**Hand-over after the visit to the rural ambulance trust**

They want an electric rescue drone that takes off vertically, cruises on a wing, hovers over the patient and winches down a box with a defibrillator. Ambulances there often need fifteen minutes. They will take four a year.

- **Mission:** 6 km out within five minutes, at up to 120 km/h, then home on the same charge.
- **Load:** their pocket defibrillator, 133 × 126 × 50 mm and 0.5 kg, in a padded box. On top of that comes 3 kg of payload: up to 2 kg more in the box and 1 kg of warning devices in the fuselage.
- **Drop:** 40 m down within a minute. The box must let go by itself on the ground. A snagged line must never hold the aircraft.
- **Mass:** 20 kg with the standard box. Their permit ends at 25 kg, payload included.
- **Power:** their charging and test gear is for 44.4 V. They allow 3300 W in hover with the standard box.
- **Safety:** one stopped lift motor must not bring it down. They also want a rescue parachute and one plug that cuts everything.
- **Space:** it stands ready on a platform 3.7 m wide and 2.3 m long, propellers included.
- **Weather:** light rain, and hours on the platform in summer sun.
- **Crew:** volunteers from the local flying club look after it with hand tools. They load the box while the aircraft stands on its legs.
- **Price:** they can pay about €14,000 each, so no tooling bill can be spread over many aircraft.

We are a small prototype workshop. We have no room for laminating, and two people do all the assembly.

## Design

## Load cases

1. **Mass.** My parts estimate is 22.7 kg with the standard 0.9 kg box, so 25.7 kg (252 N) with the extra 3 kg. I size for that, and for 59 N at any lift motor.
2. **Energy.** 6 km at 120 km/h takes three minutes. Both ways at about 2400 W use 240 Wh, and four minutes of hover at 3300 W use 220 Wh. Two 22.2 V, 14 Ah packs in series hold 44.4 × 14 = 622 Wh.

## Eight rotors on a 2.3 m platform

3. **Coaxial pairs.** Four single rotors leave nothing at a corner whose motor stops. Eight side by side need 4 × 660 mm = 2.64 m along each boom, which is too long. So four stations carry one 26 inch propeller above and one below. If a front motor stops at full payload, its partner gives about 50 N and the other front pair must give 87 N of its 100 N (thrust still to be tested).
4. **Stations.** They sit at x = ±635 and y = ±575. The blades clear the fuselage by over 140 mm and the wing's leading edge by 95 mm.
5. **Booms.** These are 7075 tube, 30 × 28 mm, which takes clamping and drilled ports. Two rotors at 59 N, 410 mm beyond the sleeve, give 48 N m, or 76 MPa.

## Cruise thrust that also steers

6. **Tip drives.** A single pusher behind the fuselage would need rudders and their servos. Two 15 inch propellers at the wing tips steer by unequal thrust: 23 N on one side alone gives 33 N m.
7. **Wing.** With 0.81 m², full load at 120 km/h needs a lift coefficient of 252/(681 × 0.81) = 0.46.
8. **Spars.** They are bought carbon tubes. In hover each boom can lift 4 × 59 N, 517 mm outboard of the wing bolts: 122 N m, or 123 MPa in the 28 × 24 mm main spar. The boom runs through the spar line, so centre and outer spars plug into a printed saddle from either side.
9. **Tail.** Fins on the booms carry a stabiliser of 1254 × 96 mm. Its volume coefficient is 0.12 × 1.13/(0.81 × 0.28) = 0.60.

## A box that leaves and comes back

10. **Two belly doors.** One door would hang about 266 mm down, but the belly stands only some 225 mm above the ground. Two halves reach 133 mm, so the crew can load from below.
11. **One line.** Two lines would stop the box turning, but need two matched drums. I take one 0.55 mm line, 51 m long, and ramps that lead the box home. A slider on a geared lead screw lays the line and keeps it dropping straight through its eye.
12. **Release.** The bought hook opens when the box stands, and at 150 N. The line's other end is untied, so a snagged line runs off the drum.
13. **Stowing.** The winch draws the box 8 mm into four foam bumpers and two springy plywood bars. That keeps the hook loaded in light gusts only.
14. **Balance.** The packs reach into the nose. The balance point is about 49 mm ahead of the stations' middle, so the front rotors carry 54%. Releasing the 0.9 kg box moves it by 3 mm.

## What each drive must give

- **Lift:** 3300 W/8 × 0.85 at some 2500 rpm is 1.34 N m, and 1.45 N m in front. At full payload the front needs about 1.65 N m, against 1.5 rated and 2.6 peak.
- **Cruise:** 23 N × 33.3 m/s/0.75 at 7800 rpm is 1.25 N m, against 1.3. Thrust and efficiency are estimates, so these 4% show nothing yet: both must be measured, and stronger motors taken if they fall short.
- **Ailerons:** 681 Pa × 0.052 m² × 69 mm × 0.2 is 0.49 N m, against 0.6.
- **Elevators:** under 0.1 N m, against 0.6.
- **Doors:** 0.07 N m of own weight and 0.69 N m at 200 Pa of suction, against 1.2.
- **Winch:** 2.9 kg at 15 mm radius is 0.43 N m, against 0.5. The last pull, into the bumpers, comes at the full winding's 16.2 mm radius. Pads of 10 kPa foam would push back with 16 N and ask 0.72 N m, over the 0.7 limit. So I take softer ones of 2.5 N each, 10 N in all: 38.4 N × 16.2 mm is 0.62 N m. That margin is thin and to be tested.
- **Spool lock:** a spring-loaded pin. The motor lifts the load off it before the 4 N solenoid pulls.

## Making four a year without moulds for laminate

The price aim and the missing laminating room decide the shells. Laminate would be lighter, but needs moulds and hand work that four aircraft cannot pay for.

- **Flanks, tail, top panels, wing skins, box:** ABS, formed over simple formers and trimmed. Walls are 1 to 1.2 mm, and tail, wing and box part near their widest line. The flat belly panels are laser cut.
- **Nose, saddles, pods, fins, control surfaces, seats, winch frame:** printed PA12, where shapes are hollow or carry many interfaces. Bores that matter are reamed or machined.
- **Webs, frames, floors, deck, flat ribs, doors, guides:** laser-cut plywood. The fuselage frame locates itself by tabs.
- **Legs:** 3 mm 7075 sheet, cut and bent to a 30 mm radius.
- **Motor plates, firewalls, links:** laser-cut 6061.
- **Tube clamps, winch end wall:** milled 6061. The end wall sets the gears' centre distance.
- **Spool, pinion, wheel, sleeves:** turned from 6061, brass, acetal and brass; the gears are hobbed.
- **Bought:** motors, propellers, controllers, servos, carbon tubes, packs, parachute, hook, avionics.

## Leads that part where the aircraft parts

Each controller has its own 40 A fuse and its own loom. Looms rise through the deck into the wing, and those of the booms part at a rack of plugs beside each saddle, so a boom comes off without cutting wire. Lift controllers sit between the motor plates. The compass lies in the tail, away from the packs' leads. Pitot and static hoses stay inside the nose.

## Order of assembly and service

1. Fit door servos and side guides to the webs.
2. Tab frames, tray and deck, with the winch hung below it, into the right web. Close with the left web.
3. Bond floors, belly panels and lower tail; bolt on the legs.
4. Build the wing on its spars, lay in the looms, close the skins, and fix it with four M5 bolts.
5. Hinge the door arms, hang the box, then bond the doors to their arms.
6. Close flanks and upper tail. Fit parachute, packs, nose and hatches.
7. Slide in the wired booms; add lift stations, then tail.
8. Check directions and failsafes, then fit the propellers.

For service, packs change with the nose off (four screws), aileron servos come out through hatches, and the arming plug is pulled from above.

## Check against the brief

Jaw guard, film-covered wing, stronger lift motors, rotor lock-out, charging lead and board varnish are not in the model below yet, and hold up its release.

- **6 km in five minutes, 120 km/h, and home:** to be tested. The budget uses 460 of 622 Wh.
- **Defibrillator in a padded box:** met, with 20 mm thick foam above, below and round the lower part of its sides.
- **Payload of 3 kg:** missed. The winch lifts its share, with the last pull into the bumpers to be tested, but the mass limit stops the full load, and at 25 kg the front lift motors need 1.6 N m, above their rated 1.5. They must give way to motors rated for at least 1.8. Which ones, and at what mass, has to be worked out once hover power and speed are measured, since the 1.6 rests on both.
- **20 kg:** missed, at about 22.7 kg. ABS, nylon and aluminium are heavier than laminate. Would the trust accept 25 − 3 = 22 kg, which the lighter wing has to reach?
- **25 kg with payload:** missed by about 0.7 kg. Up to 2.3 kg of extra payload fits the permit. Film on closer ribs must replace the wing's ABS skins, some 1.4 kg. Film, added ribs and stronger lift motors may take back at most 0.7 kg of that; this and the stiffness in twist have to be worked out.
- **40 m in a minute:** to be tested. The doors take 1 s and 37 m at 1.02 m/s takes 36 s, which leaves 23 s for the slow top 3 m.
- **Release and snagged line:** provided for, to be tested.
- **44.4 V:** met, with two 22.2 V packs in series. A single pack could burn on their charger, so each aircraft needs a charging lead that joins both in series, still to be added to the parts. With one pack missing, its circuit stays open.
- **3300 W hover:** to be tested. The ideal figure is 1820 W, so the drives must reach 55%.
- **One stopped lift motor:** to be tested. The partner's 50 N takes about 2.4 N m, above the rated 1.5, so how long the motors stand that has to be worked out.
- **Parachute and single plug:** both fitted, and the plug cuts everything. Cutting the packs alone would leave the parachute's own trigger cell live, which could fire the launcher at someone leaning over it. So a second pair of contacts in the plug cuts the cell too. Shaken loose in flight, the plug would stop motors and parachute alike, so it has a catch that opens by the pull ring. The parachute is rated for 25 kg, so the same payload limit applies.
- **Platform:** met, at 3.28 of 3.7 m over the tip propellers and 2.08 of 2.3 m from front blade tips to boom ends.
- **Rain:** to be tested. The hatch's sides are sealed; varnish for the boards is not in the model yet.
- **Sun:** to be tested. The wing skins will ripple between ribs, and film in their place may slacken, so its grade and rib spacing must be chosen for that heat. The spars carry the load.
- **Hand tools, loading on the ground:** hand tools met, safe loading missed. Service opens only screws, nuts, straps and plugs, and the 92 mm high box goes in under a belly some 225 mm up. But doors and winch need the arming plug in, with live rotors beside the crew. A lock-out for the rotors alone must be added. Changing packs is slow.
- **€14,000:** not costed; parts and hours must be priced before release. Formed, printed and laser-cut pieces and stock drives serve it.

Still open:

- Once the box has settled back onto the lock, perhaps 7.5 N of the bumpers' 10 N is left. That holds a 2.9 kg box's hook shut only to 7.5/28.4 = −0.26 g, so heavy boxes want calm air or less speed. If it opens, the box falls once the doors part, so a hook that surely stays shut in gusts is missed. A guard in the bay must hold the jaw shut while stowed, yet let the empty hook come home with its jaw open. Its shape has to be worked out: the box can lie 5 mm off its middle, and the jaw swings out by only 6.
- A box that has turned by 45° on its line does not go back in. Ramps that turn it, or a second line, have to be worked out.
- The printed saddles carry the wing's bending between spars, and need a proof load first.

design.py (build123d, millimetres) builds the pieces and their assembly, and ends with product, the parts list, where each made piece names the folder of its shop programs. Its other words: bodies: what moves as one, the first standing still; joins: how the copies of a body hold; joints: a tree, each at 0 in the pose drawn; stops: copies that meet at the end of a range; loops: pins that close a linkage; couples: gears, screws, belts and cables; cables: drawn only; order: each copy with the way it comes from, and how far; show: about six seconds of the product at work; yearly: how many are made in a year; spec: the ratings, loads, sizes and flows of such a product; drives: what moves each axis; tools: tool points with their payload; balances: it walks, flies, swims or balances. Part 1 of 5:

FILE: design.py
import functools
import math

from build123d import *

# Aircraft frame: x to the left wing, y aft, z up, origin in the plane of the booms, midway between the four lift stations.

# ---------------------------------------------------------------- stance
SIT, DATUM_HEIGHT = 3, 508  # it stands nose-up on its four feet
STANCE = Pos(0, 0, DATUM_HEIGHT) * Rot(-SIT, 0, 0)
SIDES = (1, -1)  # left, right
SEAM, GLUE = 0.2, 0.15  # gap on each side of a seam; glue line
CUT, COMMON = Mode.SUBTRACT, Mode.INTERSECT
UP = (Align.CENTER, Align.CENTER, Align.MIN)
CLEAR = {3: 3.4, 4: 4.5, 5: 5.5}  # clearance holes
PILOT = {2.2: 1.8, 2.9: 2.3}  # pilot holes of the thread-forming screws
LEAD_IN, REAMED = 0.6, 0.05  # chamfer at the mouth of a printed bore; play of a reamed hinge on its stock rod

# ---------------------------------------------------------------- fuselage skin
BELLY, CROWN, SHOULDER = -282, -5, (158, -19)
TOP_Z = -9.1  # what lies on the rounded crown
SHELL, NOSE_WALL = 1.2, 1.5
# y, belly height and half width, chine half width and height, ledge half width and height, shoulder half width and height, crown
NOSE_ROWS = [
    (-767, -150, 4, 8, -143, 7.5, -140, 5, -135, -134),
    (-762, -161, 7, 19, -144, 18, -139, 13, -127, -125),
    (-750, -178, 12, 35, -145, 34, -138, 25, -117, -113),
    (-720, -212, 20, 59, -146, 58, -137, 44, -99, -93),
    (-670, -249, 40, 90, -148, 89, -138, 70, -75, -66),
    (-600, -267, 76, 122, -152, 121, -142, 99, -52, -40),
    (-520, -274, 114, 153, -160, 152, -150, 128, -34, -21),
    (-460, -279, 139, 172, -169, 171, -159, 148, -25, -11),
    (-412, BELLY, 153, 179.5, -175, 179, -165, 157, -19.5, -5.5),
    (-392, BELLY, 154, 180, -176, 179.5, -166, *SHOULDER, CROWN),
]
# the same, and how far the section leans aft for each mm of height up to the chine: the step of the raised side panel
CENTRE_ROWS = [
    (-412, *NOSE_ROWS[-1][1:], 0),
    (-252, *NOSE_ROWS[-1][1:], 0.9),
    (-241, BELLY, 159, 188, -163, 179, -154, *SHOULDER, CROWN, 0.9),
    (-62, BELLY, 157, 193, -129, 175, -115, *SHOULDER, CROWN, 0),
    (240, BELLY, 152, 183, -122, 175, -113, *SHOULDER, CROWN, 0),
    (272, BELLY, 152, 183, -122, 175, -113, *SHOULDER, CROWN, 0),
]
TAIL_ROWS = [
    (250, *CENTRE_ROWS[-1][1:-1]),
    (280, BELLY, 151.5, 182.5, -121, 174.5, -112, 157.5, -19.5, -5.5),
    (390, BELLY, 143, 173, -117, 165, -108, 146, -25, -11),
    (445, -270, 131, 163, -115, 154, -106, 133, -35, -22),
    (520, -234, 104, 143, -112, 133, -104, 108, -56, -45),
    (600, -184, 79, 120, -110, 110, -102, 82, -73, -64),
    (680, -142, 60, 100, -108, 91, -100, 62, -82, -76),
    (780, -120, 48, 79, -105, 71, -96, 46, -86, -81),
    (920, -111, 38, 57, -100, 51, -92, 33, -85, -82),
    (1066, -101, 28, 39, -94.5, 34, -88, 22, -85, -84),
]
# share of its two sides that each corner's rounding takes: belly edge, chine, ledge, shoulder, crown
ROUNDING = [(0.035, 0.1), (0.04, 0.3), (0.3, 0.05), (0.4, 0.28), (0.6, 0.6)]
LEAST_ROUNDING = 4
TAIL_SEAM, SPLIT_Z, SEAM_TILT, FLANK_LENGTH = 260, -123.5, 2.1, 660
SPLIT = Pos(0, TAIL_SEAM, SPLIT_Z) * Rot(SEAM_TILT, 0, 0)  # the tail parts in its XY plane; both ring seams stand square to it
FLANK_X = 139  # the flanks end here, above and below
HATCH_Y, REAR_DECK_Y = (-404, -153), (175, 255.3)
POST_X, POST_YS, POST_D = 104.5, (-370, -175, 215), 12
NOSE_SCREW_ZS, TAIL_SCREW_ZS, SEAM_SCREW_EDGE = (-85, -201), (-94, -188), 8
RIB_Z, RIB_HALF, RIB_LAND_Z = (-262, -78), 15, -190  # seam ribs
INTAKE, DUCT_Y, DUCT_WALL = [(0, -155), (-32, -198), (32, -198)], -680, 1.2
LIDAR_Y, CAMERA_Y, SENSOR_Z = -455, -508, -268
LIDAR, CAMERA = (44, 15, 16), (15, 40, 20)
PITOT_Z, PITOT_D, PITOT_Y = -141, 6, (-769, -690)  # open at the nose's tip, for total pressure only
STATIC_AT, STATIC_D, NIPPLE = (-590, -110), 1.5, (4, 10)  # a flush static port in each cheek, with a hose nipple behind it
AIRSPEED, AIRSPEED_AT = (20, 24, 12), (0, -590, -256)
TAIL_FORMER_Y, TAIL_FORMER_T, TAIL_FORMER_RIM = (134, 796), 3, 8  # in the frame SPLIT
HATCH_SEAL_Y, HATCH_SEAL_H = (-384, -153), 6

# ---------------------------------------------------------------- fuselage frame
PLY, FLOOR_PLY, TAB, PLAY = 4, 5, 24, 0.2
WEB_X, WEB_Y, WEB_TOP = 137, (-393, 384), -29
FLOOR_Z = BELLY + SHELL
FLOOR_TOP = FLOOR_Z + FLOOR_PLY
DECK_Z, DECK_Y, DECK_TABS = -39, (-388, 234), (-340, -230, -100, -10, 75, 180)
TRAY_Z, TRAY_TABS = -161, (-345, -220)
NOSE_FRAME_Y, BAY_FRAME_YS, TAIL_FRAME_Y = -386, (-180, 228), 376
FRAME_TABS, FOOT_TAB_X = (-235, -110), 106
FORMER_Y, FORMER_TAB_Z = -60, -120
BAR_X, BAR_Z, BAR_W, BUMPER_YS, BUMPER_H = 70, -168, 22, (-76, 124), 20
BUMPER_SQUEEZE = 8  # the stowed box is drawn so far into bumpers and bars, which keep its hook loaded in a light down-gust only
SIDE_GUIDE_YS, END_GUIDE_X, BOX_PLAY = (-84, 132), 40, (3, 5)  # the guides' room round the box: across, lengthwise
GUIDE_ZS, SIDE_GUIDE_TAB_Z, END_GUIDE_TAB_ZS, SHORT_TAB = (-196, -236, -273), -218, (-165, -263), 10  # top, knee and foot of a guide's ramp
WING_BOLT_X, WING_BOLT_YS, WING_BOLT_Z = 118, (-100, 75), 4
WASHER, WASHER_T = (15, 5.3), 1.2  # ISO 7093, on plywood

LEG_T, LEG_R, PAD_WALL, PAD_GRIP = 3, 30, 1.5, 7
LEG_EDGE = 0.4  # chamfer round both faces, taken off the flat blank with a hand deburrer
# half width of the flat, slope of the blades, front and rear edge at the belly and at the foot, bolts
FRONT_LEG = dict(flat=132, slope=48, root=(-394, -256), foot=(-572, -486), bolts=(112, (-360, -280)))
REAR_LEG = dict(flat=100, slope=50, root=(268, 368), foot=(476, 534), bolts=(80, (286, 350)), launcher=28)

# ---------------------------------------------------------------- wing
WING_LE, WING_Z, INCIDENCE = -150, 2, 2
WING = Pos(0, WING_LE, WING_Z) * Rot(-INCIDENCE, 0, 0)  # wing frame: y along the chord from the leading edge
BOOM_X, POD_X, TIP_X, SADDLE_HALF = 635, 1450, 1410, 20
CHORDS = [(0, 322), (BOOM_X, 294), (POD_X, 220)]  # station, chord
WING_FOIL = (0.12, 0.03, 0.9)  # NACA 3412, and what each face gains at the trailing edge
SKIN = 1
RIB_PLY, INNER_RIB_XS, OUTER_RIB_X, ROOT_RIB_W = 3, (290, 460), 840, 16
SPAR, REAR_SPAR = (80, 7), (192, 6.5)  # in the wing frame
MAIN_TUBE, REAR_TUBE, OUTER_TUBE = (28, 24), (12, 10), (20, 18)  # the main spar is also the booms' torque tube
NOSE_TUBE, NOSE_STRINGER, RIB_NOSE, LIP = (4, 3), (3.05, 0.1), 5.5, 10  # both skins are bonded on a stringer behind their seam
RACK_X, RACK_W, RACK_Z, RACK_SCREW_YS = 525, 6, -2, (121, 155)  # the booms' plugs lie in a rack over a hatch
PLUG_PORT, LOOM_PLUG, SERVO_PLUG, SERVO_PLUG_Y = (RACK_X, 139, 110, 82), (7, 64, 5.6), (3, 8, 30), 27  # a loom's plug: diameter, length, waist
OVER_BOOM, LEAD_LANE = (-38, 19.8), 4.9  # the tips' leads cross above the boom: y and z; from a loom to the thin lead beside it
SPAR_END, SOCKET, OUTER_SPAR_END = 17, 60, 1422  # spars stop this far from the boom's axis
CONDUIT = (138, 5.5, 78, 19)  # the ribs' cable window: y, z, length, height
WING_PORT, PORT_R = (0, 133, 180, 94), 15  # cable opening under the centre: x, y, width, length
AILERON_HINGE, AILERON_SPLIT, AILERON_ROD, SKIN_END, AILERON_THROW = (190, 3), 1032, 3, 185.5, 20
AILERON_SERVO, AILERON_ARM = (1236, 118, 5), 17
LUG_W, FLAP_WALL = 4, 0.9
HORN_RIB_W, HORN_RIB_PLAY = 10, 1  # a rib inside the aileron carries its horn, and clears the hinge rod
LUG_PLAY, END_GAP = 0.3, 2.5  # a control surface is located at its middle hinge, and grows 1.9 toward each end in 50 K

# ---------------------------------------------------------------- tip pods and cruise drives
POD_Z, POD_FACE, POD_WALL = 5, -168, 1.5
POD_ROWS = [(-160, 38), (-120, 38), (-70, 36), (-20, 31), (30, 22.5), (70, 13), (104, 2)]  # y, radius
DISC_T, HUB_SCREW_R = 4, 26
CRUISE_MOTOR = dict(d=52, high=42, bell=(8, 35), base=44, pcd=30, seat=20, teeth=12, hub=9)
FIREWALL_Y, FIREWALL_D, FIREWALL_PCD, PLATE_T = POD_FACE + DISC_T + CRUISE_MOTOR["high"], 71, 63, 2.5
CRUISE_HUB = (64, 18, 6)
# radius, chord, pitch angle, thickness: 15 x 13 inch, 23 N each at 7800 rpm and 120 km/h
CRUISE_BLADE = [(29.5, 10, 0, 5), (42, 13, 22, 4.6), (58, 19, 38, 4), (80, 25, 33, 3.4), (110, 27, 26, 2.6), (145, 23, 20, 2), (175, 14, 17, 1.4), (190, 5, 15, 1)]
LIGHT_Y, LIGHT_DOWN, LIGHT_D = -103, 47, 10
SCOOP, SCOOP_Y, SCOOP_INBOARD, SCOOP_WALL = (40, 20, 9), -112, 40, 1.2  # ram air cools controller and motor, and leaves behind the spinner disc
SUNK_INLET, SUNK_INLET_LEAN = (52, 18, 12), 35  # two more inlets lie flush in the top: length, width, depth

# ---------------------------------------------------------------- booms and lift stations
BOOM_D, BOOM_WALL, SLEEVE_D = 30, 1, 33.6
STATION_Y, BOOM_END = 575, 1174
CLAMP, CLAMP_Y, CLAMP_BOLT_X, CLAMP_SLIT = (46, 10, 19), 51, 19, 1.5
BOOM_NOSE = -STATION_Y - CLAMP_Y - 7
BOOM_SCREW_YS, BOOM_PORT_YS, PORT_D, LINED_PORT_D, FEED_Y = (-162, 156), (-42, 18), 14, 16, 36
COLLAR, BOLT_SEAT, BOLT_BOSS_D, BOOM_WASHER, BOOM_WASHER_T = 21, 18.5, 13, (12, 4.3), 1  # slit ends of the saddle's sleeve
KEEL, KEEL_R = (19.5, -9.5, -22), 18  # blends the sleeve into the wing's underside: half width, height of its edges and of its unrounded point
KEEL_ROWS = [(-138, 6), (-115, 0), (-15, 0), (45, 6)]  # y, and how far it has run up into wing and sleeve
CRUSH_TUBE, CRUSH_SHORT = (6, 4.2), 0.5  # a bolt draws a slit collar onto the boom by so much, then its washers stop on the tube
KEY_SCREW = (4, 6)  # in each station's inner clamp; its tip stands in a hole of the boom
LIFT_MOTOR = dict(d=91, high=26, bell=(4, 24), base=72, pcd=36, seat=34, teeth=36, hub=22)
MOTOR_Z = CLAMP[2] + PLATE_T
ESC, ESC_X = (14, 62, 34), 24  # taped to its own motor plate, clear of the other
HUB_D, HUB_H, PROP_PCD, CAP_T = 36, 8, 20, 2
# radius, chord, pitch angle, thickness: 26 x 8.5 inch
LIFT_BLADE = [(12, 24, 0, 7), (40, 30, 12, 6), (80, 50, 20, 5), (130, 57, 15, 4), (200, 48, 10, 3), (270, 34, 7.5, 2.2), (315, 20, 6.5, 1.5), (330, 7, 6, 1)]
PROP_ANGLES = (115, 25, 20, 110, 160, 70, 165, 150)
BOOT = (44, 42)  # wire boot behind the front stations: diameter, length

FIN_LE, FIN_ROOT, FIN_FOIL, FIN_TOP_HALF, FIN_BOLT_Y = 1058, 114, (0.12, 0, 0.4), 8, 1156
STAB_Z, STAB_CHORD, STAB_FOIL, STAB_END = 214, 96, (0.14, 0, 0.4), 63.5
STAB = Pos(0, FIN_LE, STAB_Z)
STAB_HALF = BOOM_X - FIN_TOP_HALF
STAB_SPLIT = STAB_HALF / 2
FIN_STUB, FIN_SLIT = 32, 50  # each fin carries so much of the stabiliser, as the spar's socket; slit under its sleeve
STAB_SPAR_Y, STAB_TUBE, STAB_WIRE_Y = 24, (10, 8), 42
ELEVATOR_HINGE, ELEVATOR_ROD, ELEVATOR_THROW = (68, 0), 2, 25
ELEVATOR_SERVO, ELEVATOR_ARM = (258, 37.5, -6), 12
COVER_X, COVER_Y, COVER_DEPTH = (238, 306), (6, 63), 25
COVER_SCREWS, COVER_HEAD_Z = [(-12, 14), (12, 14), (-27.5, 56), (27.5, 56)], -8.5

# ---------------------------------------------------------------- servos and links
WING_SERVO, SERVO_AXIS = (30, 10, 35), 7  # case, and its output's distance from the end
SERVO_WAY = 9  # a hole that passes a servo's plug
ARM_Z, LINK_T, LINK_FLOAT = (1.2, 4), 3, 0.6  # heights above the case; a link floats so far each way, as its surface grows
LINK_Z = ARM_Z[1] + LINK_FLOAT
LINK_W, DOOR_LINK_W, HORN_W, LINK_EYE = 4.5, 6, 8, 4
SLEEVE, SLEEVE_FLANGE = (LINK_EYE - 0.04, 2.6), (7, 0.8)  # runs in the reamed eye; the screw tightens on it, and its flange keeps the link on
SLEEVE_H = LINK_T + 2 * LINK_FLOAT + SLEEVE_FLANGE[1]
DOOR_SERVO, DOOR_SERVO_AXIS, SERVO_EARS, EAR_Z = (40.4, 20, 36.7), 10, (49.5, 10), (-10, -7.5)

# ---------------------------------------------------------------- belly doors
DOOR_Y, DOOR_T, DOOR_EDGE, DOOR_OPEN = (-173, 219), 3, 136, 124
DOOR_HINGE, HINGE_YS, KNUCKLE, HINGE_SCREW = (133, BELLY + DOOR_T / 2), (-3, 107), (7, 6), (14, 20)
FLANGE, SCREW_BOSS = 4, (10, 9)  # lugs and brackets are screwed on from the bay, into bosses behind the webs
DOOR_PIN, PIN_BORE = 3, 3.1  # the dowel pin is bonded in the lug
DOOR_SERVO_AT, DOOR_ARM, DOOR_ARM_ANGLE = (124, -140), 16, 125
BRACKET_SCREWS = [(-29, -16), (-29, 36)]  # along the shaft and up, from the servo's output
BRACKET_DEEP = 14  # covers the tips of the servo's screws

# ---------------------------------------------------------------- winch, in its own frame: x along the spool
LINE_LENGTH, SPARE_LINE, LINE_D, LINE_Y = 50000, 1000, 0.55, 24
CORE_D, WOUND_D = 27.6, 32.4
LINE_R = (CORE_D + WOUND_D) / 4  # the line is piled up in one pass, so that it runs off at the mean radius
SLIDER_X = 35  # wound in, the slider's eye stands over the box; the line always drops straight through it
WINCH = Pos(LINE_R, LINE_Y - SLIDER_X, -76) * Rot(0, 0, 90)
DRUM_HALF, FLANGE_D, FLANGE_T, HUB = 36, 50, 3, (16, 16)
MODULE, PINION_TEETH, WHEEL_TEETH, GEAR_X, BACKLASH = 0.8, 17, 102, (52, 58), 0.08
ROD_Z, ROD_X, ROD_PITCH = -MODULE * (PINION_TEETH + WHEEL_TEETH) / 2, (-73, 72), 0.8
MOTOR_WALL_X, END_WALL_X, WINCH_TOP, BRIDGE_Y, BRIDGE_Z = (-64, -57), (42, 49), (28, 33), -14, (-65, -56)
GUIDE_Y, GUIDE_D, SLIDER_W, SLIDER_H = -14, 4, 12, 11
HOME_SWITCH = (14, 12, 7)
HANGERS, HANGER_H, HANGER_BOSS = [(x, y) for x in (-45, 66) for y in (-30, 30)], 10, (14, 6)
END_SCREWS = [(-19, 24.5), (19, 24.5), (BRIDGE_Y, sum(BRIDGE_Z) / 2)]
SPOOL_SET_X, PINION_SET_X, JOURNAL_END = -49, 62, 66
LOCK_R, LOCK_SLOTS, LOCK_SLOT = 20.5, 10, (10, 5)  # the pin has 4 ms to enter at full speed; bumpers and bars take up the 9.4 mm of line from slot to slot
LOCK_STROKE, LOCK_GUIDE_D, SOLENOID_X, SOLENOID_SCREW_XS = 4, 4.8, (52, 82), (59, 75)
GEARBOX_D, GEARBOX_PCD, MOTOR_SHAFT = 36, 28, (8, 7, 20)  # shaft: diameter, over the flat, length
BEARING, PRESSED_SEAT, BONDED_SEAT = (5, 16, 5), 15.985, 16.05  # 625: N7 in the milled wall; bored and bonded in the printed one
SEAT_LEAD_IN = 0.4  # of machined bores

# ---------------------------------------------------------------- delivery box
BOX, BOX_R, BOX_DRAFT, ZIP_H = (210, 260, 92), 13, 4, 12
BOX_AT = Pos(0, LINE_Y, BAR_Z - BUMPER_H + BUMPER_SQUEEZE - BOX[2] / 2)
FOAM, AED = (166, 176, 20), (126, 133, 50)
TIE, TIE_BIGHT = (8, 1.6), 4.5  # the hook lifts the tie off the lid by so much
HOOK, JAW_R, JAW_T, JAW_OPEN = (10, 19), 14.5, 3, 50  # diameter and height above the jaw's pivot; the jaw's inner radius
HOOK_AT = BOX_AT * Pos(0, 0, BOX[2] / 2 + TIE_BIGHT + math.sqrt(JAW_R ** 2 - TIE[0] ** 2 / 4))

# ---------------------------------------------------------------- supply and avionics
# The packs reach into the nose, over its sensors, and bring the balance point a tenth of the mean chord ahead of the neutral point.
PACK, PACK_X, PACK_Y, PACK_Z, STRAP_YS, STRAP = (74, 190, 60), 37.5, -437, -240, (-485, -420), (20, 1.2)
PACK_BASE, PACK_WALL, PACK_SIDE, PACK_LIP, TRIM_BLOCKS = 5, 2.5, 24, 12, 2
PACK_HALF = PACK_X + PACK[0] / 2 + 0.4
PACK_PLUG, PACK_SOCKET, PLUG_DEPTH, CONTACT, PLUG_POLE_XS = (44, 20, 36), (48, 24, 32), 14, (10, 12), (-11, 11)  # plus, minus
PACK_PLUG_X, PACK_PLUG_Z, HOLDER_Y = 26, -100, NOSE_FRAME_Y - PLY / 2
NOSE_PLUG, NOSE_PLUG_X = (20, 10, 18), 72
LOOM_D, CHANNEL_Z, GRIP_Y = 6, -28, -187  # the looms run between deck and wing
STANDOFF, BOARD_T, BOARD_R = 8, 1.6, 3
POWER_BOARD, POWER_AT, POWER_HOLES = (132, 96), (0, -238), (120, 84)
OUTLET_XS, OUTLET_Y, INLET, REGULATOR_OUTLET, SIGNAL_SOCKET = (11, 22, 33, 44, 55), 22, (32, -35), (61, -8), (0, -40)
INLET_HOLE, THROTTLE_SOCKET = 6, (0, 44)
SERVO_BOARD, SERVO_AT, SERVO_HOLES = (60, 96), (-102, -238), (50, 84)
HEADERS = {"aileron 1": (22, 12), "elevator 1": (22, 22), "light 1": (22, 32), "aileron 2": (11, 12), "elevator 2": (11, 22), "light 2": (11, 32), "door 1": (0, 22), "door 2": (0, 32),
           "winch": (-16, 20), "encoder": (-14, 32), "lock": (-2, 12), "supply": (0, -24), "signals": (0, -40), "home": (-12, 41)}  # sockets of the servo board
# place on the tray and size of each bought unit
UNITS = {"Flight controller": ((0, -338), (44, 84, 30)), "Regulator": ((102, -238), (50, 84, 22)), "Companion computer": ((92, -335), (62, 88, 24)),
         "Radio": ((-102, -340), (44, 70, 18))}
DAMPER_T, ARMING_AT = 5, (0, -356)
GPS, GPS_Y = (48, 48, 14), 210  # in the frame SPLIT: the compass lies in the tail cone, far from the packs' leads and the winch
SPARE_LOAD_Y = -236  # room for warning devices, behind the packs
CHUTE_D, CHUTE_Y, CHUTE_TOP, RISER = 88, 318, -4, (20, 1.5)
RISER_END, SLING = CHUTE_Y - CHUTE_D / 4, (MAIN_TUBE[0] + 2 * RISER[1], MAIN_TUBE[0] + 0.1)  # the sling is wrapped on wet with resin
RISER_SLOT, RISER_SLOT_R = (0, SPAR[0] + (SLING[0] + RISER[1]) / 2, 28, 8), 3.5  # in the wing frame: x, y, width, length
CHUTE_HOLE = (62, 92)  # in the frame SPLIT: y, diameter


# ================================================================ plain features
def frame(origin, z_dir, x_dir=None):
    return Plane(origin, x_dir=x_dir, z_dir=z_dir).location


def block(x, y, z):
    """A box between two values on each axis."""
    return Solid.make_box(abs(x[1] - x[0]), abs(y[1] - y[0]), abs(z[1] - z[0]), Plane((min(x), min(y), min(z))))


def rod(d, start, end):
    way = Vector(end) - Vector(start)
    return Solid.make_cylinder(d / 2, way.length, Plane(start, z_dir=way))


def lead_in(d, mouth, inward, size=LEAD_IN):
    """The chamfer at the mouth of a bore."""
    return Solid.make_cone(d / 2 + size, d / 2 - size, 2 * size, Plane(mouth, z_dir=inward))


def span(middle, width):
    return middle - width / 2, middle + width / 2


def grid(xs, ys):
    return [(x, y) for x in xs for y in ys]


def circle_of(pcd, count, start=0):
    return [(pcd / 2 * math.cos(a), pcd / 2 * math.sin(a)) for a in (math.radians(start + 360 * k / count) for k in range(count))]


ALL = (-2000, 2000)


def turned(profile):
    """A solid of revolution about z from (radius, z) corners."""
    with BuildPart() as piece:
        with BuildSketch(Plane.XZ):
            Polygon(*profile, align=None)
        revolve(axis=Axis.Z)
    return piece.part


def mirrored(part):
    with BuildPart() as other:
        add(part.mirror(Plane.YZ))
    return other.part


def window(x, y, radius):
    """Cuts a rounded window out of the open sketch."""
    with Locations((sum(x) / 2, sum(y) / 2)):
        RectangleRounded(abs(x[1] - x[0]), abs(y[1] - y[0]), radius, mode=CUT)


def holes(d, places):
    """Cuts round holes out of the open sketch."""
    with Locations(*places):
        Circle(d / 2, mode=CUT)


# ================================================================ fuselage form
def eased(rows, count):
    """Rows at even steps, on curves that pass through the given ones and never overshoot them."""
    steps = [math.hypot(b[0] - a[0], max(abs(v - u) for u, v in zip(a[1:], b[1:]))) for a, b in zip(rows, rows[1:])]
    rates = [[(v - u) / h for u, v in zip(a, b)] for a, b, h in zip(rows, rows[1:], steps)]
    slopes = [rates[0], *([2 * p * q / (p + q) if p * q > 0 else 0 for p, q in zip(a, b)] for a, b in zip(rates, rates[1:])), rates[-1]]
    out = []
    for i in range(count):
        s, k = i * sum(steps) / (count - 1), 0
        while k < len(steps) - 1 and s > steps[k]:
            s, k = s - steps[k], k + 1
        t, h = s / steps[k], steps[k]
        out.append(tuple((1 + 2 * t) * (1 - t) ** 2 * a + t * (1 - t) ** 2 * h * p + t * t * (3 - 2 * t) * b + t * t * (t - 1) * h * q
                         for a, b, p, q in zip(rows[k], rows[k + 1], slopes[k], slopes[k + 1])))
    return out


def corners(row):
    """The nine corners of a section, from the left belly edge over the crown to the right one."""
    y, belly, belly_x, chine_x, chine_z, ledge_x, ledge_z, shoulder_x, shoulder_z, crown, *lean = row
    half = [(belly_x, belly), (chine_x, chine_z), (ledge_x, ledge_z), (shoulder_x, shoulder_z)]
    return [Vector(x, y + sum(lean) * (min(z, chine_z) - belly), z) for x, z in (*half, (0, crown), *((-x, z) for x, z in half[::-1]))]


def hull_section(row, wall=0.0, before=None, after=None):
    """A section with rounded corners, drawn in by wall; before and after are its neighbours, which give the skin's slope."""
    points, shares = corners(row), [*ROUNDING, *(r[::-1] for r in ROUNDING[-2::-1])]
    count = len(points)
    inward = [Vector(points[k - 1].Z - points[k].Z, 0, points[k].X - points[k - 1].X).normalized() for k in range(count)]
    runs = [b - a for a, b in zip(corners(before), corners(after))] if before else [Vector(0, 1, 0)] * count
    bends = []
    for k in range(count):
        n = (k + 1) % count
        a, b = (way * (wall * math.hypot(1, way.dot(runs[k]) / runs[k].Y)) for way in (inward[k], inward[n]))
        back, on = (side * max(share, min(LEAST_ROUNDING / side.length, 0.38)) for side, share in zip((points[k - 1] - points[k], points[n] - points[k]), shares[k]))
        bends.append((points[k] + back + a, points[k] + (a + b) / (1 + inward[k].dot(inward[n])), points[k] + on + b))
    return Wire([e for k in range(count) for e in (Edge.make_bezier(*bends[k]), Edge.make_line(bends[k][2], bends[(k + 1) % count][0]))])


def hull_sections(rows, wall, count=26):
    rows = eased(rows, count)
    return [hull_section(rows[k], wall, rows[max(k - 1, 0)], rows[min(k + 1, count - 1)]) for k in range(2 * (rows[0][0] < 0 < wall), count)]


@functools.cache
def nose_form(wall=0.0):
    return Solid.make_loft(hull_sections(NOSE_ROWS, wall))


@functools.cache
def centre_form(wall=0.0):
    return Solid.make_loft([hull_section(row, wall) for row in CENTRE_ROWS], ruled=True)


@functools.cache
def tail_form(wall=0.0):
    """Lofted in two lengths, so that the belly is flat over the rear leg."""
    sections = hull_sections([*TAIL_ROWS[:-1], (TAIL_ROWS[-1][0] - wall, *TAIL_ROWS[-1][1:])], wall)
    sections[-1] = sections[-1].rotate(Axis(sections[-1].bounding_box().center(), (1, 0, 0)), SEAM_TILT)  # the tip stands square to the seam
    return (Solid.make_loft(sections[:5]) + Solid.make_loft(sections[4:])).solid()


def seam_y(local_y, z):
    return TAIL_SEAM + local_y / math.cos(math.radians(SEAM_TILT)) - (z - SPLIT_Z) * math.tan(math.radians(SEAM_TILT))


def on_flank(rows, y, z, side):
    """A place on the flat of the upper or lower flank, its z axis pointing out."""
    fine = eased(rows, 200)

    def x_at(y, z):
        a, b = next((a, b) for a, b in zip(fine, fine[1:]) if b[0] > y)
        points = corners([u + (v - u) * (y - a[0]) / (b[0] - a[0]) for u, v in zip(a, b)])
        low, high = points[:2] if z < points[1].Z else points[2:4]
        return low.X + (high.X - low.X) * (z - low.Z) / (high.Z - low.Z)

    return frame((side * x_at(y, z), y, z), (side * 2, x_at(y - 1, z) - x_at(y + 1, z), x_at(y, z - 1) - x_at(y, z + 1)))


def nose_screws(side):
    return [on_flank(NOSE_ROWS, seam_y(-FLANK_LENGTH - SEAM_SCREW_EDGE, z), z, side) for z in NOSE_SCREW_ZS]


def tail_screws(side):
    return [on_flank(TAIL_ROWS, seam_y(SEAM_SCREW_EDGE, z), z, side) for z in TAIL_SCREW_ZS]


def static_port(side):
    return on_flank(NOSE_ROWS, *STATIC_AT, side)


def on_top(side, y):
    """A place on the outside of the top panels, over a post."""
    fall = (CROWN - SHOULDER[1]) / SHOULDER[0]
    return frame((side * POST_X, y, CROWN - fall * POST_X), (side * fall, 0, 1))


# ================================================================ aerofoils
def chord_at(x):
    (x0, c0), (x1, c1) = CHORDS[:2] if abs(x) <= BOOM_X else CHORDS[1:]
    return c0 + (c1 - c0) * (abs(x) - x0) / (x1 - x0)


def foil_z(y, chord, side, kind=WING_FOIL):
    """Height of the upper (side 1) or lower (-1) face of a NACA four-digit section."""
    thick, camber, edge = kind
    u = min(max(y / chord, 0), 1)
    mean = camber * (1 - ((u - 0.4) / (0.4 if u < 0.4 else 0.6)) ** 2)
    half = 5 * thick * (0.2969 * math.sqrt(u) - 0.126 * u - 0.3516 * u ** 2 + 0.2843 * u ** 3 - 0.1015 * u ** 4)
    return chord * (mean + side * half) + side * edge * u


def foil_face(x, chord, side, inset, end, kind):
    """The curve of one face from the leading edge to y = end, drawn in by inset."""
    points = [Vector(x, inset, 0)]
    for k in range(1, 17):
        y = end * (1 - math.cos(k * math.pi / 32))
        slope = (foil_z(y, chord, side, kind) - foil_z(y - 0.01, chord, side, kind)) / 0.01
        points.append(Vector(x, y, foil_z(y, chord, side, kind)) + Vector(0, slope * (k < 16), -1).normalized() * (side * inset))
    return Edge.make_spline(points, parameters=list(range(17)))


def foil(x, chord=None, inset=0.0, end=None, kind=WING_FOIL):
    chord = chord or chord_at(x)
    upper, lower = (foil_face(x, chord, side, inset, end or chord, kind) for side in (1, -1))
    return Wire([upper, Edge.make_line(upper @ 1, lower @ 1), lower])


def wing_form(x0, x1, inset=0.0, end=None):
    return Solid.make_loft([foil(x, inset=inset, end=end) for x in (x0, *[BOOM_X][:x0 < BOOM_X < x1], x1)], ruled=True)


def stab_form(x0, x1, inset=0.0, end=None):
    return Solid.make_loft([foil(x, STAB_CHORD, inset, end, STAB_FOIL) for x in (x0, x1)], ruled=True)


def half_wing(stations, side, inset, skirt):
    """What lies under one skin, with a drafted skirt that runs on past the chord plane."""
    sections = []
    for x in stations:
        face = foil_face(x, chord_at(x), side, inset, chord_at(x) - inset, WING_FOIL)
        strips = [face.trim(a, b) for a, b in zip(FOIL_STRIPS, FOIL_STRIPS[1:])]
        foot = [face @ 1, (x, (face @ 1).Y + skirt / 10, -side * skirt), (x, inset - skirt / 10, -side * skirt), face @ 0]
        sections.append(Wire([*strips, *Wire.make_polygon(foot, close=False).edges()]))
    return Solid.make_loft(sections, ruled=True)


FOIL_STRIPS = (0, 0.02, 0.05, 0.1, 0.16, 0.23, 0.3, 0.38, 0.46, 0.55, 0.65, 0.76, 0.88, 1)


def flap_form(x0, x1, chord, hinge, kind, nose, wall=0.0):
    """A control surface with a V nose round its hinge; with wall, the room inside it."""
    sections = []
    for x in (x0, x1):
        c, (y, z) = chord(x), hinge
        end = y + 0.75 * (c - y) if wall else c
        faces = [Edge.make_spline([Vector(x, at, foil_z(at, c, side, kind) - side * wall) for at in (start + (end - start) * k / 4 for k in range(5))])
                 for side, start in ((1, y + (3 if kind[1] else 0) + wall), (-1, y + wall))]
        front = [faces[0] @ 0, (x, y - nose + wall, z + 1), (x, y - nose + wall, z - 1), faces[1] @ 0]
        sections.append(Wire([*faces, Edge.make_line(faces[0] @ 1, faces[1] @ 1), *Wire.make_polygon(front, close=False).edges()]))
    return Solid.make_loft(sections, ruled=True)


def blade_form(rows, hand):
    """A propeller blade along x that pushes toward +z when it turns counter-clockwise (hand 1) or clockwise (-1)."""
    sections = []
    for r, chord, pitch, thick in rows:
        place = Pos(r, 0, 0) * Rot(hand * pitch, 0, 0)
        outline = [(0.45, 0), (0.33, 0.42), (0, 0.56), (-0.35, 0.3), (-0.55, 0), (-0.33, -0.26), (0, -0.44), (0.33, -0.36)]
        sections.append(place * Wire([Edge.make_spline([Vector(0, hand * u * chord, v * thick) for u, v in outline], periodic=True)]))
    return Solid.make_loft(sections)


# ================================================================ fuselage skin
def intake_prism(inset):
    with BuildPart() as prism:
        with BuildSketch(Plane.XZ.offset(-DUCT_Y + inset)) as outline:
            Polygon(*INTAKE, align=None)
            fillet(outline.vertices(), 3)
            if inset:
                offset(amount=-inset)
        extrude(amount=100)
    return prism.part


def make_intake_duct():
    """Leads cooling air to the packs through slots in its floor; the air leaves under the wing and round the doors."""
    with BuildPart() as duct:
        add(intake_prism(GLUE))
        add(Pos(0, SEAM, 0) * nose_form(), mode=COMMON)
        add(intake_prism(GLUE + DUCT_WALL), mode=CUT)
        with BuildSketch(Plane.XY.offset(INTAKE[1][1])):
            with Locations(*[(0, DUCT_Y - 8 - 10 * k) for k in range(3)]):
                SlotOverall(46, 7)
        extrude(amount=GLUE + DUCT_WALL, mode=CUT)
    return duct.part


@functools.cache
def make_left_nose():
    rows = eased(NOSE_ROWS, 26)
    with BuildPart() as flange:  # the halves are bonded along it
        add(block((-3, 2.5), ALL, ALL))
        with BuildSketch(Plane.YZ):
            Polygon(*[(r[0] + 6, r[1] + 9) for r in rows[4:]], *[(r[0] + 6, r[9] - 9) for r in rows[:3:-1]], align=None)
        extrude(amount=5, both=True, mode=CUT)
    with BuildPart() as room:
        add(nose_form(NOSE_WALL))
        add(flange.part, mode=CUT)
        add(rod(PITOT_D + 6, (0, -780, PITOT_Z), (0, -725, PITOT_Z)), mode=CUT)
        for y, size in ((LIDAR_Y, LIDAR), (CAMERA_Y, CAMERA)):
            add(block(span(0, size[0] + 5), span(y, size[1] + 5), (BELLY - 5, SENSOR_Z + 5)), mode=CUT)
        add(block(span(0, AIRSPEED[0] - 4), span(AIRSPEED_AT[1], AIRSPEED[1] - 4), (BELLY, AIRSPEED_AT[2])), mode=CUT)
        add(static_port(1) * rod(NIPPLE[0], (0, 0, 0), (0, 0, -NIPPLE[1])), mode=CUT)
    with BuildPart() as nose:
        add(nose_form())
        add(SPLIT * block((0.05, 300), (-1200, -FLANK_LENGTH - SEAM), ALL), mode=COMMON)
        add(room.part, mode=CUT)
        add(intake_prism(0), mode=CUT)
        add(rod(PITOT_D + 0.3, (0, -780, PITOT_Z), (0, -700, PITOT_Z)), mode=CUT)
        add(static_port(1) * rod(STATIC_D, (0, 0, 2), (0, 0, -NIPPLE[1] - 1)), mode=CUT)
        for y, size in ((LIDAR_Y, LIDAR), (CAMERA_Y, CAMERA)):
            add(block(span(0, size[0] + 0.6), span(y, size[1] + 0.6), (SENSOR_Z, SENSOR_Z + 8)), mode=CUT)
            with BuildSketch(Plane.XY.offset(SENSOR_Z)):
                with Locations((0, y)):
                    RectangleRounded(size[0] - 3, size[1] - 3, 5)
            extrude(amount=-20, mode=CUT)
        with Locations(*nose_screws(1)):
            Cylinder(CLEAR[3] / 2, 8, mode=CUT)
            with Locations((0, 0, -0.1)):
                Cylinder(3.3, 2, align=UP, mode=CUT)  # spot face
    return nose.part


def make_right_nose():
    return mirrored(make_left_nose())


@functools.cache
def make_left_flank():
    """In the frame SPLIT."""
    with BuildPart() as flank:
        add(SPLIT.inverse() * centre_form())
        add(block((FLANK_X, 300), (-FLANK_LENGTH + SEAM, -SEAM), ALL), mode=COMMON)
        add(SPLIT.inverse() * centre_form(SHELL), mode=CUT)
    return flank.part


def make_right_flank():
    return mirrored(make_left_flank())


def top_panel(ys):
    with BuildPart() as panel:
        add(centre_form())
        add(block(span(0, 2 * (FLANK_X - 2 * SEAM)), ys, (-60, 50)), mode=COMMON)
        add(centre_form(SHELL), mode=CUT)
        with Locations(*[on_top(side, y) for side in SIDES for y in POST_YS if ys[0] < y < ys[1]]):
            Cylinder(CLEAR[3] / 2, 8, mode=CUT)
    return panel.part


ARMING_HOLE = (PACK_PLUG[0] + 2, PACK_PLUG[1] + 2, 4)


def make_service_hatch():
    with BuildPart() as hatch:
        add(top_panel(HATCH_Y))
        with BuildSketch():
            with Locations(ARMING_AT):
                RectangleRounded(*ARMING_HOLE)
        extrude(amount=-30, mode=CUT)
    return hatch.part


def make_rear_deck():
    return top_panel(REAR_DECK_Y)


def leg_bolts(leg):
    x, ys = leg["bolts"]
    return grid((x, -x), ys)


LAUNCHER_SCREWS = grid(span(0, 2 * REAR_LEG["launcher"]), [CHUTE_Y])


def leg_holes(leg):
    """The parachute's launcher is screwed on from below, through the rear leg."""
    return leg_bolts(leg) + LAUNCHER_SCREWS * ("launcher" in leg)


def tail_half(side):
    """In the frame SPLIT."""
    with BuildPart() as half:
        add(SPLIT.inverse() * tail_form())
        add(block(ALL, (SEAM, 1000), (side * GLUE / 2, side * 300)), mode=COMMON)
        add(SPLIT.inverse() * tail_form(SHELL), mode=CUT)
        with Locations(*[SPLIT.inverse() * tail_screws(s)[side < 0] for s in SIDES]):
            Cylinder(CLEAR[3] / 2, 8, mode=CUT)
        if side > 0:
            add(rod(CHUTE_HOLE[1], (0, CHUTE_HOLE[0], 60), (0, CHUTE_HOLE[0], 150)), mode=CUT)
        else:
            with Locations(*[SPLIT.inverse() * Pos(x, y, BELLY) for x, y in leg_holes(REAR_LEG)]):
                Cylinder(CLEAR[5] / 2, 8, mode=CUT)
    return half.part


def make_upper_tail():
    return tail_half(1)


def make_lower_tail():
    return tail_half(-1)


def make_tail_former():
    """In the frame SPLIT: both halves of the tail are bonded on its rim, and its shelf carries the satellite receiver."""
    room, (front, back), rim = SPLIT.inverse() * tail_form(SHELL), TAIL_FORMER_Y, TAIL_FORMER_RIM
    half = lambda y: min(max(hit.X for hit, _ in room.find_intersection_points(Axis((0, y, z), (1, 0, 0)))) for z in span(0, TAIL_FORMER_T)) - GLUE
    edge = [(half(y), y) for y in (front + (back - front) * k / 24 for k in range(25))]
    with BuildSketch() as opening:
        with BuildLine():
            sides = [Spline([(side * (x - rim), y) for x, y in edge]) for side in SIDES]
            for end in (0, 1):
                Line(sides[0] @ end, sides[1] @ end)
        make_face()
        with Locations(*grid([0], (GPS_Y, (GPS_Y + back) / 2, back))):
            Rectangle(400, 2 * rim, mode=CUT)
        with Locations((0, GPS_Y)):
            RectangleRounded(*GPS[:2], 12, mode=CUT)
    with BuildPart() as former:
        with BuildSketch():
            with BuildLine():
                sides = [Spline([(side * x, y) for x, y in edge]) for side in SIDES]
                for end in (0, 1):
                    Line(sides[0] @ end, sides[1] @ end)
            make_face()
            add(opening.sketch, mode=CUT)
        extrude(amount=TAIL_FORMER_T)
    return former.part


def hatch_seal():
    """Lies on a web's top edge, under the seam between hatch and flank, which squeeze it by a third."""
    with BuildPart() as seal:
        add(block((WEB_X, WEB_X + PLY), HATCH_SEAL_Y, (WEB_TOP, WEB_TOP + HATCH_SEAL_H)))
        add(centre_form(GLUE), mode=COMMON)
    return seal.part


def belly_panel(ys, bolts=()):
    with BuildPart() as panel:
        with BuildSketch():
            with Locations((0, sum(ys) / 2)):
                Rectangle(2 * (FLANK_X - 2 * SEAM), ys[1] - ys[0])
            if bolts:
                holes(CLEAR[5], bolts)
        extrude(amount=SHELL)
    return panel.part


def make_front_belly():
    return belly_panel((seam_y(-FLANK_LENGTH + SEAM, BELLY), DOOR_Y[0] - 1.5), leg_bolts(FRONT_LEG))


def make_rear_belly():
    return belly_panel((DOOR_Y[1] + 1.5, seam_y(-SEAM, FLOOR_Z)))


INSERT_SINK = 0.35


def seam_rib(local_y, way, form, wall, row, screws):
    """Backs a ring seam between web and flank, and takes the screws of the nose (way -1) or the tail (1)."""
    y, outside = seam_y(local_y, sum(RIB_Z) / 2), WEB_X + PLY
    zone = block((outside, 300), span(y, 2 * RIB_HALF), RIB_Z)
    with BuildPart() as room:
        add(Solid.make_loft([hull_section((y + k * 2 * RIB_HALF, *row[1:]), 4.5) for k in (-1, 1)], ruled=True))
        add(block(ALL, span(y - way * 9, 2.4), ALL), mode=CUT)
        with Locations(*screws):
            Cylinder(4.5, 20, mode=CUT)
    with BuildPart() as rib:
        for zs, gap in (((RIB_Z[0], RIB_LAND_Z), 0.2), ((RIB_LAND_Z, RIB_Z[1]), 0.35)):  # bonded to the lower flank, clear of the chine
            add(zone & block(ALL, ALL, zs) & (SPLIT * block(ALL, (local_y, local_y - way * 50), ALL)) & centre_form(SHELL + gap))
        add(zone & (SPLIT * block(ALL, (local_y, local_y + way * 50), ALL)) & form(wall + GLUE))
        add(room.part, mode=CUT)
        add(block((outside, outside + 2), (y - way * 9, y - way * 24), (RIB_Z[0] + 10, RIB_Z[1])))  # foot on the web
        with Locations(*[place * Pos(0, 0, -wall - INSERT_SINK) for place in screws]):
            Cylinder(2, 13, mode=CUT)
    return rib.part


@functools.cache
def make_left_nose_rib():
    return seam_rib(-FLANK_LENGTH, -1, nose_form, NOSE_WALL, NOSE_ROWS[-2], nose_screws(1))


def make_right_nose_rib():
    return mirrored(make_left_nose_rib())


@functools.cache
def make_left_tail_rib():
    return seam_rib(0, 1, tail_form, SHELL, TAIL_ROWS[1], tail_screws(1))


def make_right_tail_rib():
    return mirrored(make_left_tail_rib())


def make_hatch_post():
    top = Pos(-POST_X, 0, -DECK_Z) * on_top(1, 0) * Pos(0, 0, -SHELL - 0.02)
    with BuildPart() as post:
        Cylinder(POST_D / 2, 40, align=UP)
        Cylinder(POST_D / 2 + 4, 2, align=UP)
        with BuildSketch():
            RectangleRounded(9, 6, 1)  # peg that clocks it in the deck
        extrude(amount=-PLY)
        with Locations(top):
            Box(30, 30, 30, align=UP, mode=CUT)
            Cylinder(2, 14, mode=CUT)
    return post.part


# ================================================================ plywood frame
def slots(size, places):
    """Cuts slots for tabs out of the open sketch."""
    with Locations(*places):
        Rectangle(size[0] + PLAY, size[1] + PLAY, mode=CUT)


def door_side(side):
    """The right door's fittings are the left one's, turned half round between the hinges."""
    return Location() if side > 0 else Pos(0, sum(HINGE_YS), 0) * Rot(0, 0, 180)


DOOR_SERVO_Y = HINGE_YS[0] + KNUCKLE[1] / 2
BRACKET_HOLES = [(DOOR_SERVO_Y + y, DOOR_SERVO_AT[1] + z) for y, z in BRACKET_SCREWS]
LUG_HOLES = [(y + k * HINGE_SCREW[0], DOOR_HINGE[1] + HINGE_SCREW[1]) for y in HINGE_YS for k in (-1, 1)]


def make_side_web():
    """Sketched in y and z."""
    bottom, step = FLOOR_Z + 0.4, BAY_FRAME_YS[1] + 8
    with BuildPart() as web:
        with BuildSketch():
            Polygon((WEB_Y[0], bottom), (step, bottom), (step + 14, bottom + 12), (WEB_Y[1], bottom + 22), (WEB_Y[1], -85),
                    (TAIL_SEAM - 10, WEB_TOP), (WEB_Y[0], WEB_TOP), align=None)
            for ys, zs in (((-362, -200), (-255, -182)), ((-362, -200), (-146, -62)), ((-160, -96), (-245, -62)), ((-48, 100), (-245, -176)),
                           ((-4, 108), (-160, -62)), ((146, 208), (-245, -62)), ((278, 356), (-238, -98))):
                window(ys, zs, 16)
            slots((PLY, TAB), grid((NOSE_FRAME_Y, *BAY_FRAME_YS, TAIL_FRAME_Y), FRAME_TABS) + [(FORMER_Y, FORMER_TAB_Z)])
            slots((TAB, PLY), grid(DECK_TABS, [DECK_Z - PLY / 2]) + grid(TRAY_TABS, [TRAY_Z - PLY / 2]))
            slots((PLY, TAB), grid(SIDE_GUIDE_YS, [SIDE_GUIDE_TAB_Z]))
            holes(3.2, LUG_HOLES + BRACKET_HOLES + [(sum(HINGE_YS) - y, z) for y, z in BRACKET_HOLES])
        extrude(amount=PLY)
    return web.part


def cross_frame(top, windows):
    """Sketched in x and z."""
    with BuildPart() as piece:
        with BuildSketch():
            with Locations((0, (top + FLOOR_TOP) / 2)):
                Rectangle(2 * WEB_X, top - FLOOR_TOP)
            with Locations(*grid([0], FRAME_TABS)):
                Rectangle(2 * (WEB_X + PLY - PLAY), TAB)
            with Locations(*grid((-FOOT_TAB_X, FOOT_TAB_X), [FLOOR_TOP])):
                Rectangle(TAB, 2 * (FLOOR_PLY - PLAY))
            for xs, zs in windows:
                window(xs, zs, 18)
        extrude(amount=PLY)
    return piece.part


def make_nose_frame():
    return cross_frame(DECK_Z - PLY, [((-94, 94), (FLOOR_TOP - 30, TRAY_Z - PLY)), ((-115, 115), (TRAY_Z + 12, DECK_Z - 24))])


def make_bay_frame():
    with BuildPart() as piece:
        add(cross_frame(DECK_Z - PLY, [((-112, 112), (FLOOR_TOP + 26, TRAY_Z - 14)), ((-115, 115), (TRAY_Z + 6, DECK_Z - 24))]))
        with BuildSketch():
            with Locations(*grid((-END_GUIDE_X, END_GUIDE_X), END_GUIDE_TAB_ZS)):
                Rectangle(PLY + PLAY, SHORT_TAB + PLAY)
            with Locations(*grid((-BAR_X, BAR_X), [BAR_Z + PLY / 2])):
                Rectangle(BAR_W - 8 + PLAY, PLY + PLAY)
        extrude(amount=PLY, mode=CUT)
    return piece.part


def make_tail_frame():
    return cross_frame(-88, [((-112, 112), (FLOOR_TOP + 28, -110))])


def floor(half, ys, frames, leg, windows):
    with BuildPart() as piece:
        with BuildSketch():
            with Locations((0, sum(ys) / 2)):
                RectangleRounded(2 * half, ys[1] - ys[0], 2)
            slots((TAB, PLY), grid((-FOOT_TAB_X, FOOT_TAB_X), frames))
            holes(CLEAR[5], leg_holes(leg))
            for xs, ys in windows:
                window(xs, ys, 12)
        extrude(amount=FLOOR_PLY)
    return piece.part


def make_front_floor():
    return floor(WEB_X, (WEB_Y[0], DOOR_Y[0] - 1.5), (NOSE_FRAME_Y, BAY_FRAME_YS[0]), FRONT_LEG, [((side * 10, side * 66), (-365, -205)) for side in SIDES])


def make_rear_floor():
    return floor(128, (DOOR_Y[1] + 2, TAIL_FRAME_Y + 6), (BAY_FRAME_YS[1], TAIL_FRAME_Y), REAR_LEG, [((-80, 80), (238, 266)), ((-16, 16), span(CHUTE_Y, 56))])


def in_aircraft(place, x, y):
    point = (place * Pos(x, y, 0)).position
    return point.X, point.Y

def make_top_deck():
    with BuildPart() as deck:
        with BuildSketch():
            with Locations((0, sum(DECK_Y) / 2)):
                Rectangle(2 * WEB_X, DECK_Y[1] - DECK_Y[0])
            with Locations(*grid([0], DECK_TABS)):
                Rectangle(2 * (WEB_X + PLY - PLAY), TAB)
            for xs, ys in (((-98, 98), (-330, -192)), ((-90, 90), (-160, -72)), ((-92, -30), (-42, 55)), ((58, 92), (-42, 55)), ((-90, 90), (95, 205))):
                window(xs, ys, 14)
            holes(CLEAR[5], grid((-WING_BOLT_X, WING_BOLT_X), WING_BOLT_YS))
            holes(CLEAR[4], [in_aircraft(WINCH, x, y) for x, y in HANGERS])
            slots(PACK_PLUG[:2], [ARMING_AT])
            holes(9, board_holes(SERVO_AT, SERVO_HOLES)[:2])  # a key reaches the servo board's outer screws
            slots((9, 6), grid((-POST_X, POST_X), POST_YS))
        extrude(amount=PLY)
    return deck.part


def make_cord_grip():
    """The looms are pushed in through its throats."""
    places = grid([side * x for side in SIDES for x in OUTLET_XS], [CHANNEL_Z - DECK_Z])
    with BuildPart() as grip:
        with BuildSketch(Plane.XZ):
            Rectangle(2 * (OUTLET_XS[-1] + LOOM_D + 1), CHANNEL_Z - DECK_Z + LOOM_D / 2 + 0.5, align=(Align.CENTER, Align.MIN))
            holes(LOOM_D, places)
            with Locations(*places):
                Rectangle(0.8 * LOOM_D, LOOM_D, align=(Align.CENTER, Align.MIN), mode=CUT)
        extrude(amount=4, both=True)
    return grip.part


def make_plug_holder():
    """Carries the sockets of the packs and the nose across the nose frame's upper window; z points forward."""
    sockets = [(-PACK_PLUG_X, PACK_SOCKET), (PACK_PLUG_X, PACK_SOCKET), (NOSE_PLUG_X, NOSE_PLUG)]
    ends = (TRAY_Z - 2 - PACK_PLUG_Z, DECK_Z - 6 - PACK_PLUG_Z)
    with BuildPart() as holder:
        for x in (-PACK_PLUG_X, PACK_PLUG_X):
            add(block(span(x, 16), ends, (0, 2.5)))
            add(block(span(x, 3), ends, (0, 10)))
        add(block((0, NOSE_PLUG_X), span(0, 6), (0, PLUG_DEPTH)))
        for x, size in sockets:
            add(block(span(x, size[0] + 5), span(0, size[1] + 5), (0, PLUG_DEPTH)))
        for x, size in sockets:
            add(block(span(x, size[0] + 2 * GLUE), span(0, size[1] + 2 * GLUE), ALL), mode=CUT)
    return holder.part


def boss(size, bore):
    with BuildPart() as piece:
        Cylinder(size[0] / 2, size[1], align=UP)
        Cylinder(bore / 2, size[1], align=UP, mode=CUT)
    return piece.part


def make_screw_boss():
    return boss(SCREW_BOSS, PILOT[2.9])


def make_hanger_boss():
    return boss(HANGER_BOSS, 5)


def board_holes(at, pitch):
    return grid(span(at[0], pitch[0]), span(at[1], pitch[1]))


BOARD_HOLES = board_holes(POWER_AT, POWER_HOLES) + board_holes(SERVO_AT, SERVO_HOLES)


def make_avionics_tray():
    ys = (NOSE_FRAME_Y + PLY / 2 + PLAY, BAY_FRAME_YS[0] - PLY / 2 - PLAY)
    with BuildPart() as tray:
        with BuildSketch():
            with Locations((0, sum(ys) / 2)):
                Rectangle(2 * WEB_X, ys[1] - ys[0])
            with Locations(*grid([0], TRAY_TABS)):
                Rectangle(2 * (WEB_X + PLY - PLAY), TAB)
            holes(CLEAR[3], BOARD_HOLES)
            window(span(POWER_AT[0], 96), span(POWER_AT[1], 76), 12)  # cooling air under the boards
            window(span(SERVO_AT[0], 30), span(SERVO_AT[1], 64), 12)
        extrude(amount=PLY)
    return tray.part


def make_flank_former():
    """Sketched in x and z."""
    section = Face(hull_section((FORMER_Y, *CENTRE_ROWS[3][1:]), SHELL + 0.25))
    with BuildPart() as former:
        with BuildSketch():
            add(Plane.XZ.offset(-FORMER_Y).to_local_coords(section))
            with Locations((WEB_X + PLY, -266)):
                Rectangle(100, 200, align=Align.MIN, mode=COMMON)
            with Locations((WEB_X + PLY, FORMER_TAB_Z)):
                Rectangle(2 * (PLY - PLAY), TAB)
            holes(22, [(163, -150)])
        extrude(amount=PLY)
    return former.part


BAY_HALF = (BAY_FRAME_YS[1] - BAY_FRAME_YS[0] - PLY) / 2


def make_bumper_bar():
    """Runs from one bay frame to the other, over the box."""
    with BuildPart() as bar:
        with BuildSketch():
            Rectangle(BAR_W, 2 * BAY_HALF)
            Rectangle(BAR_W - 8, 2 * (BAY_HALF + PLY - PLAY))
        extrude(amount=PLY)
    return bar.part


def make_side_guide():
    """Its ramp leads the box past the door's links; sketched from the web inward, and up."""
    (top, knee, foot), deep = GUIDE_ZS, WEB_X - BOX[0] / 2 - BOX_PLAY[0]
    with BuildPart() as guide:
        with BuildSketch():
            Polygon((0, foot), (3, foot), (deep, knee), (deep, top), (0, top), align=None)
            with Locations((0, SIDE_GUIDE_TAB_Z)):
                Rectangle(2 * (PLY - PLAY), TAB)
        extrude(amount=PLY)
    return guide.part


def make_end_guide():
    """Keeps the box lengthwise, and a door shuts against its foot; sketched from the bay frame inward, and up."""
    (top, knee, _), deep, foot, head = GUIDE_ZS, BAY_HALF - BOX[1] / 2 - BOX_PLAY[1], BELLY + DOOR_T, END_GUIDE_TAB_ZS[0] + 8
    with BuildPart() as guide:
        with BuildSketch():
            Polygon((0, FLOOR_TOP), (6, FLOOR_TOP), (6, foot), (16, foot), (deep, knee), (deep, top), (10, head), (0, head), align=None)
            with Locations(*grid([0], END_GUIDE_TAB_ZS)):
                Rectangle(2 * (PLY - PLAY), SHORT_TAB)
            window((10, deep - 12), (knee - 8, top + 6), 18)
        extrude(amount=PLY)
    return guide.part


@functools.cache
def make_left_wing_seat():
    ys, bolts = (WING_LE + 2, REAR_DECK_Y[0] - 6), [(WING_BOLT_X, y) for y in WING_BOLT_YS]
    with BuildPart() as seat:
        add(block((WEB_X - 2.3, WEB_X - 0.3), ys, (DECK_Z, -3)))  # closes the gap between flank and wing
        add(block((WEB_X - 16, WEB_X - 1), ys, (DECK_Z, DECK_Z + 2)))
        with BuildSketch(Plane.XY.offset(DECK_Z)):
            with Locations(*bolts):
                Circle(9)
                Rectangle(WEB_X - WING_BOLT_X - 1, 4, align=(Align.MIN, Align.CENTER))
            holes(CLEAR[5], bolts)
        extrude(amount=36)
        add(WING * wing_form(90, 150, inset=-0.05), mode=CUT)
        add(WING * block(ALL, ALL, (0, 50)), mode=CUT)
        for x, y in bolts:
            add(rod(CLEAR[5], (x, y, DECK_Z), (x, y, 0)), mode=CUT)
    return seat.part


def make_right_wing_seat():
    return mirrored(make_left_wing_seat())


PACK_YS = span(PACK_Y, PACK[1])


def make_battery_tray():
    """In the aircraft frame. It juts out of the nose frame, so that its straps lie in the open; the packs are lifted over its front lip."""
    outer, under, front, back = PACK_HALF + PACK_WALL, PACK_Z - PACK_BASE, PACK_YS[0], PACK_YS[1] + TRIM_BLOCKS * FOAM[2]
    nose, heel, toe = front - 4, back + PACK_WALL, WEB_Y[0] + 1
    with BuildPart() as tray:
        with BuildSketch(Plane.YZ):
            Polygon((nose, under), (toe, under), (toe, FLOOR_TOP), (heel, FLOOR_TOP), (heel, PACK_Z + PACK_SIDE), (toe - 40, PACK_Z + PACK_SIDE), (front, PACK_Z + PACK_LIP),
                    (nose, PACK_Z + PACK_LIP), align=None)
            window((toe + 22, heel - 20), (FLOOR_TOP + 8, under - 4), 8)
        extrude(amount=outer, both=True)
        add(block(span(0, 2 * PACK_HALF), (front, back), (PACK_Z, 0)), mode=CUT)
        add(block(span(0, 2 * PACK_HALF), ALL, (FLOOR_TOP, under)), mode=CUT)
        for side in SIDES:
            add(block(span(side * PACK_HALF, 18), (toe, heel), (FLOOR_TOP, FLOOR_TOP + PACK_WALL)))  # feet
            for y in (toe, back):
                add(block((side * (PACK_HALF - 9), side * PACK_HALF), (y, y + PACK_WALL), (FLOOR_TOP, under)))  # ribs against sway
        with BuildSketch(Plane.XY.offset(under)):
            with Locations(*grid((-PACK_X, PACK_X), [(front + back) / 2 + 75 * k for k in (-1, 0, 1)])):
                RectangleRounded(60, 60, 8)
        extrude(amount=PACK_BASE, mode=CUT)
    return tray.part


def make_trim_block():
    """Wedges the packs in the tray. Each block that is moved in front of them brings the balance point 3 aft."""
    with BuildPart() as trim:
        with BuildSketch():
            Rectangle(2 * PACK_HALF, PACK_SIDE, align=(Align.CENTER, Align.MIN))
        extrude(amount=FOAM[2])
    return trim.part


# ================================================================ legs
def blade_reach(leg, y):
    """How far down the blade its foot lies at y, so that the pad stands flat on the floor."""
    slope, sit = math.radians(leg["slope"]), math.radians(SIT)
    sole = PAD_WALL * (math.sin(slope) + math.cos(slope)) + 0.05
    return (blade_plane(leg).origin.Z - (y * math.sin(sit) + sole - DATUM_HEIGHT) / math.cos(sit)) / math.sin(slope)
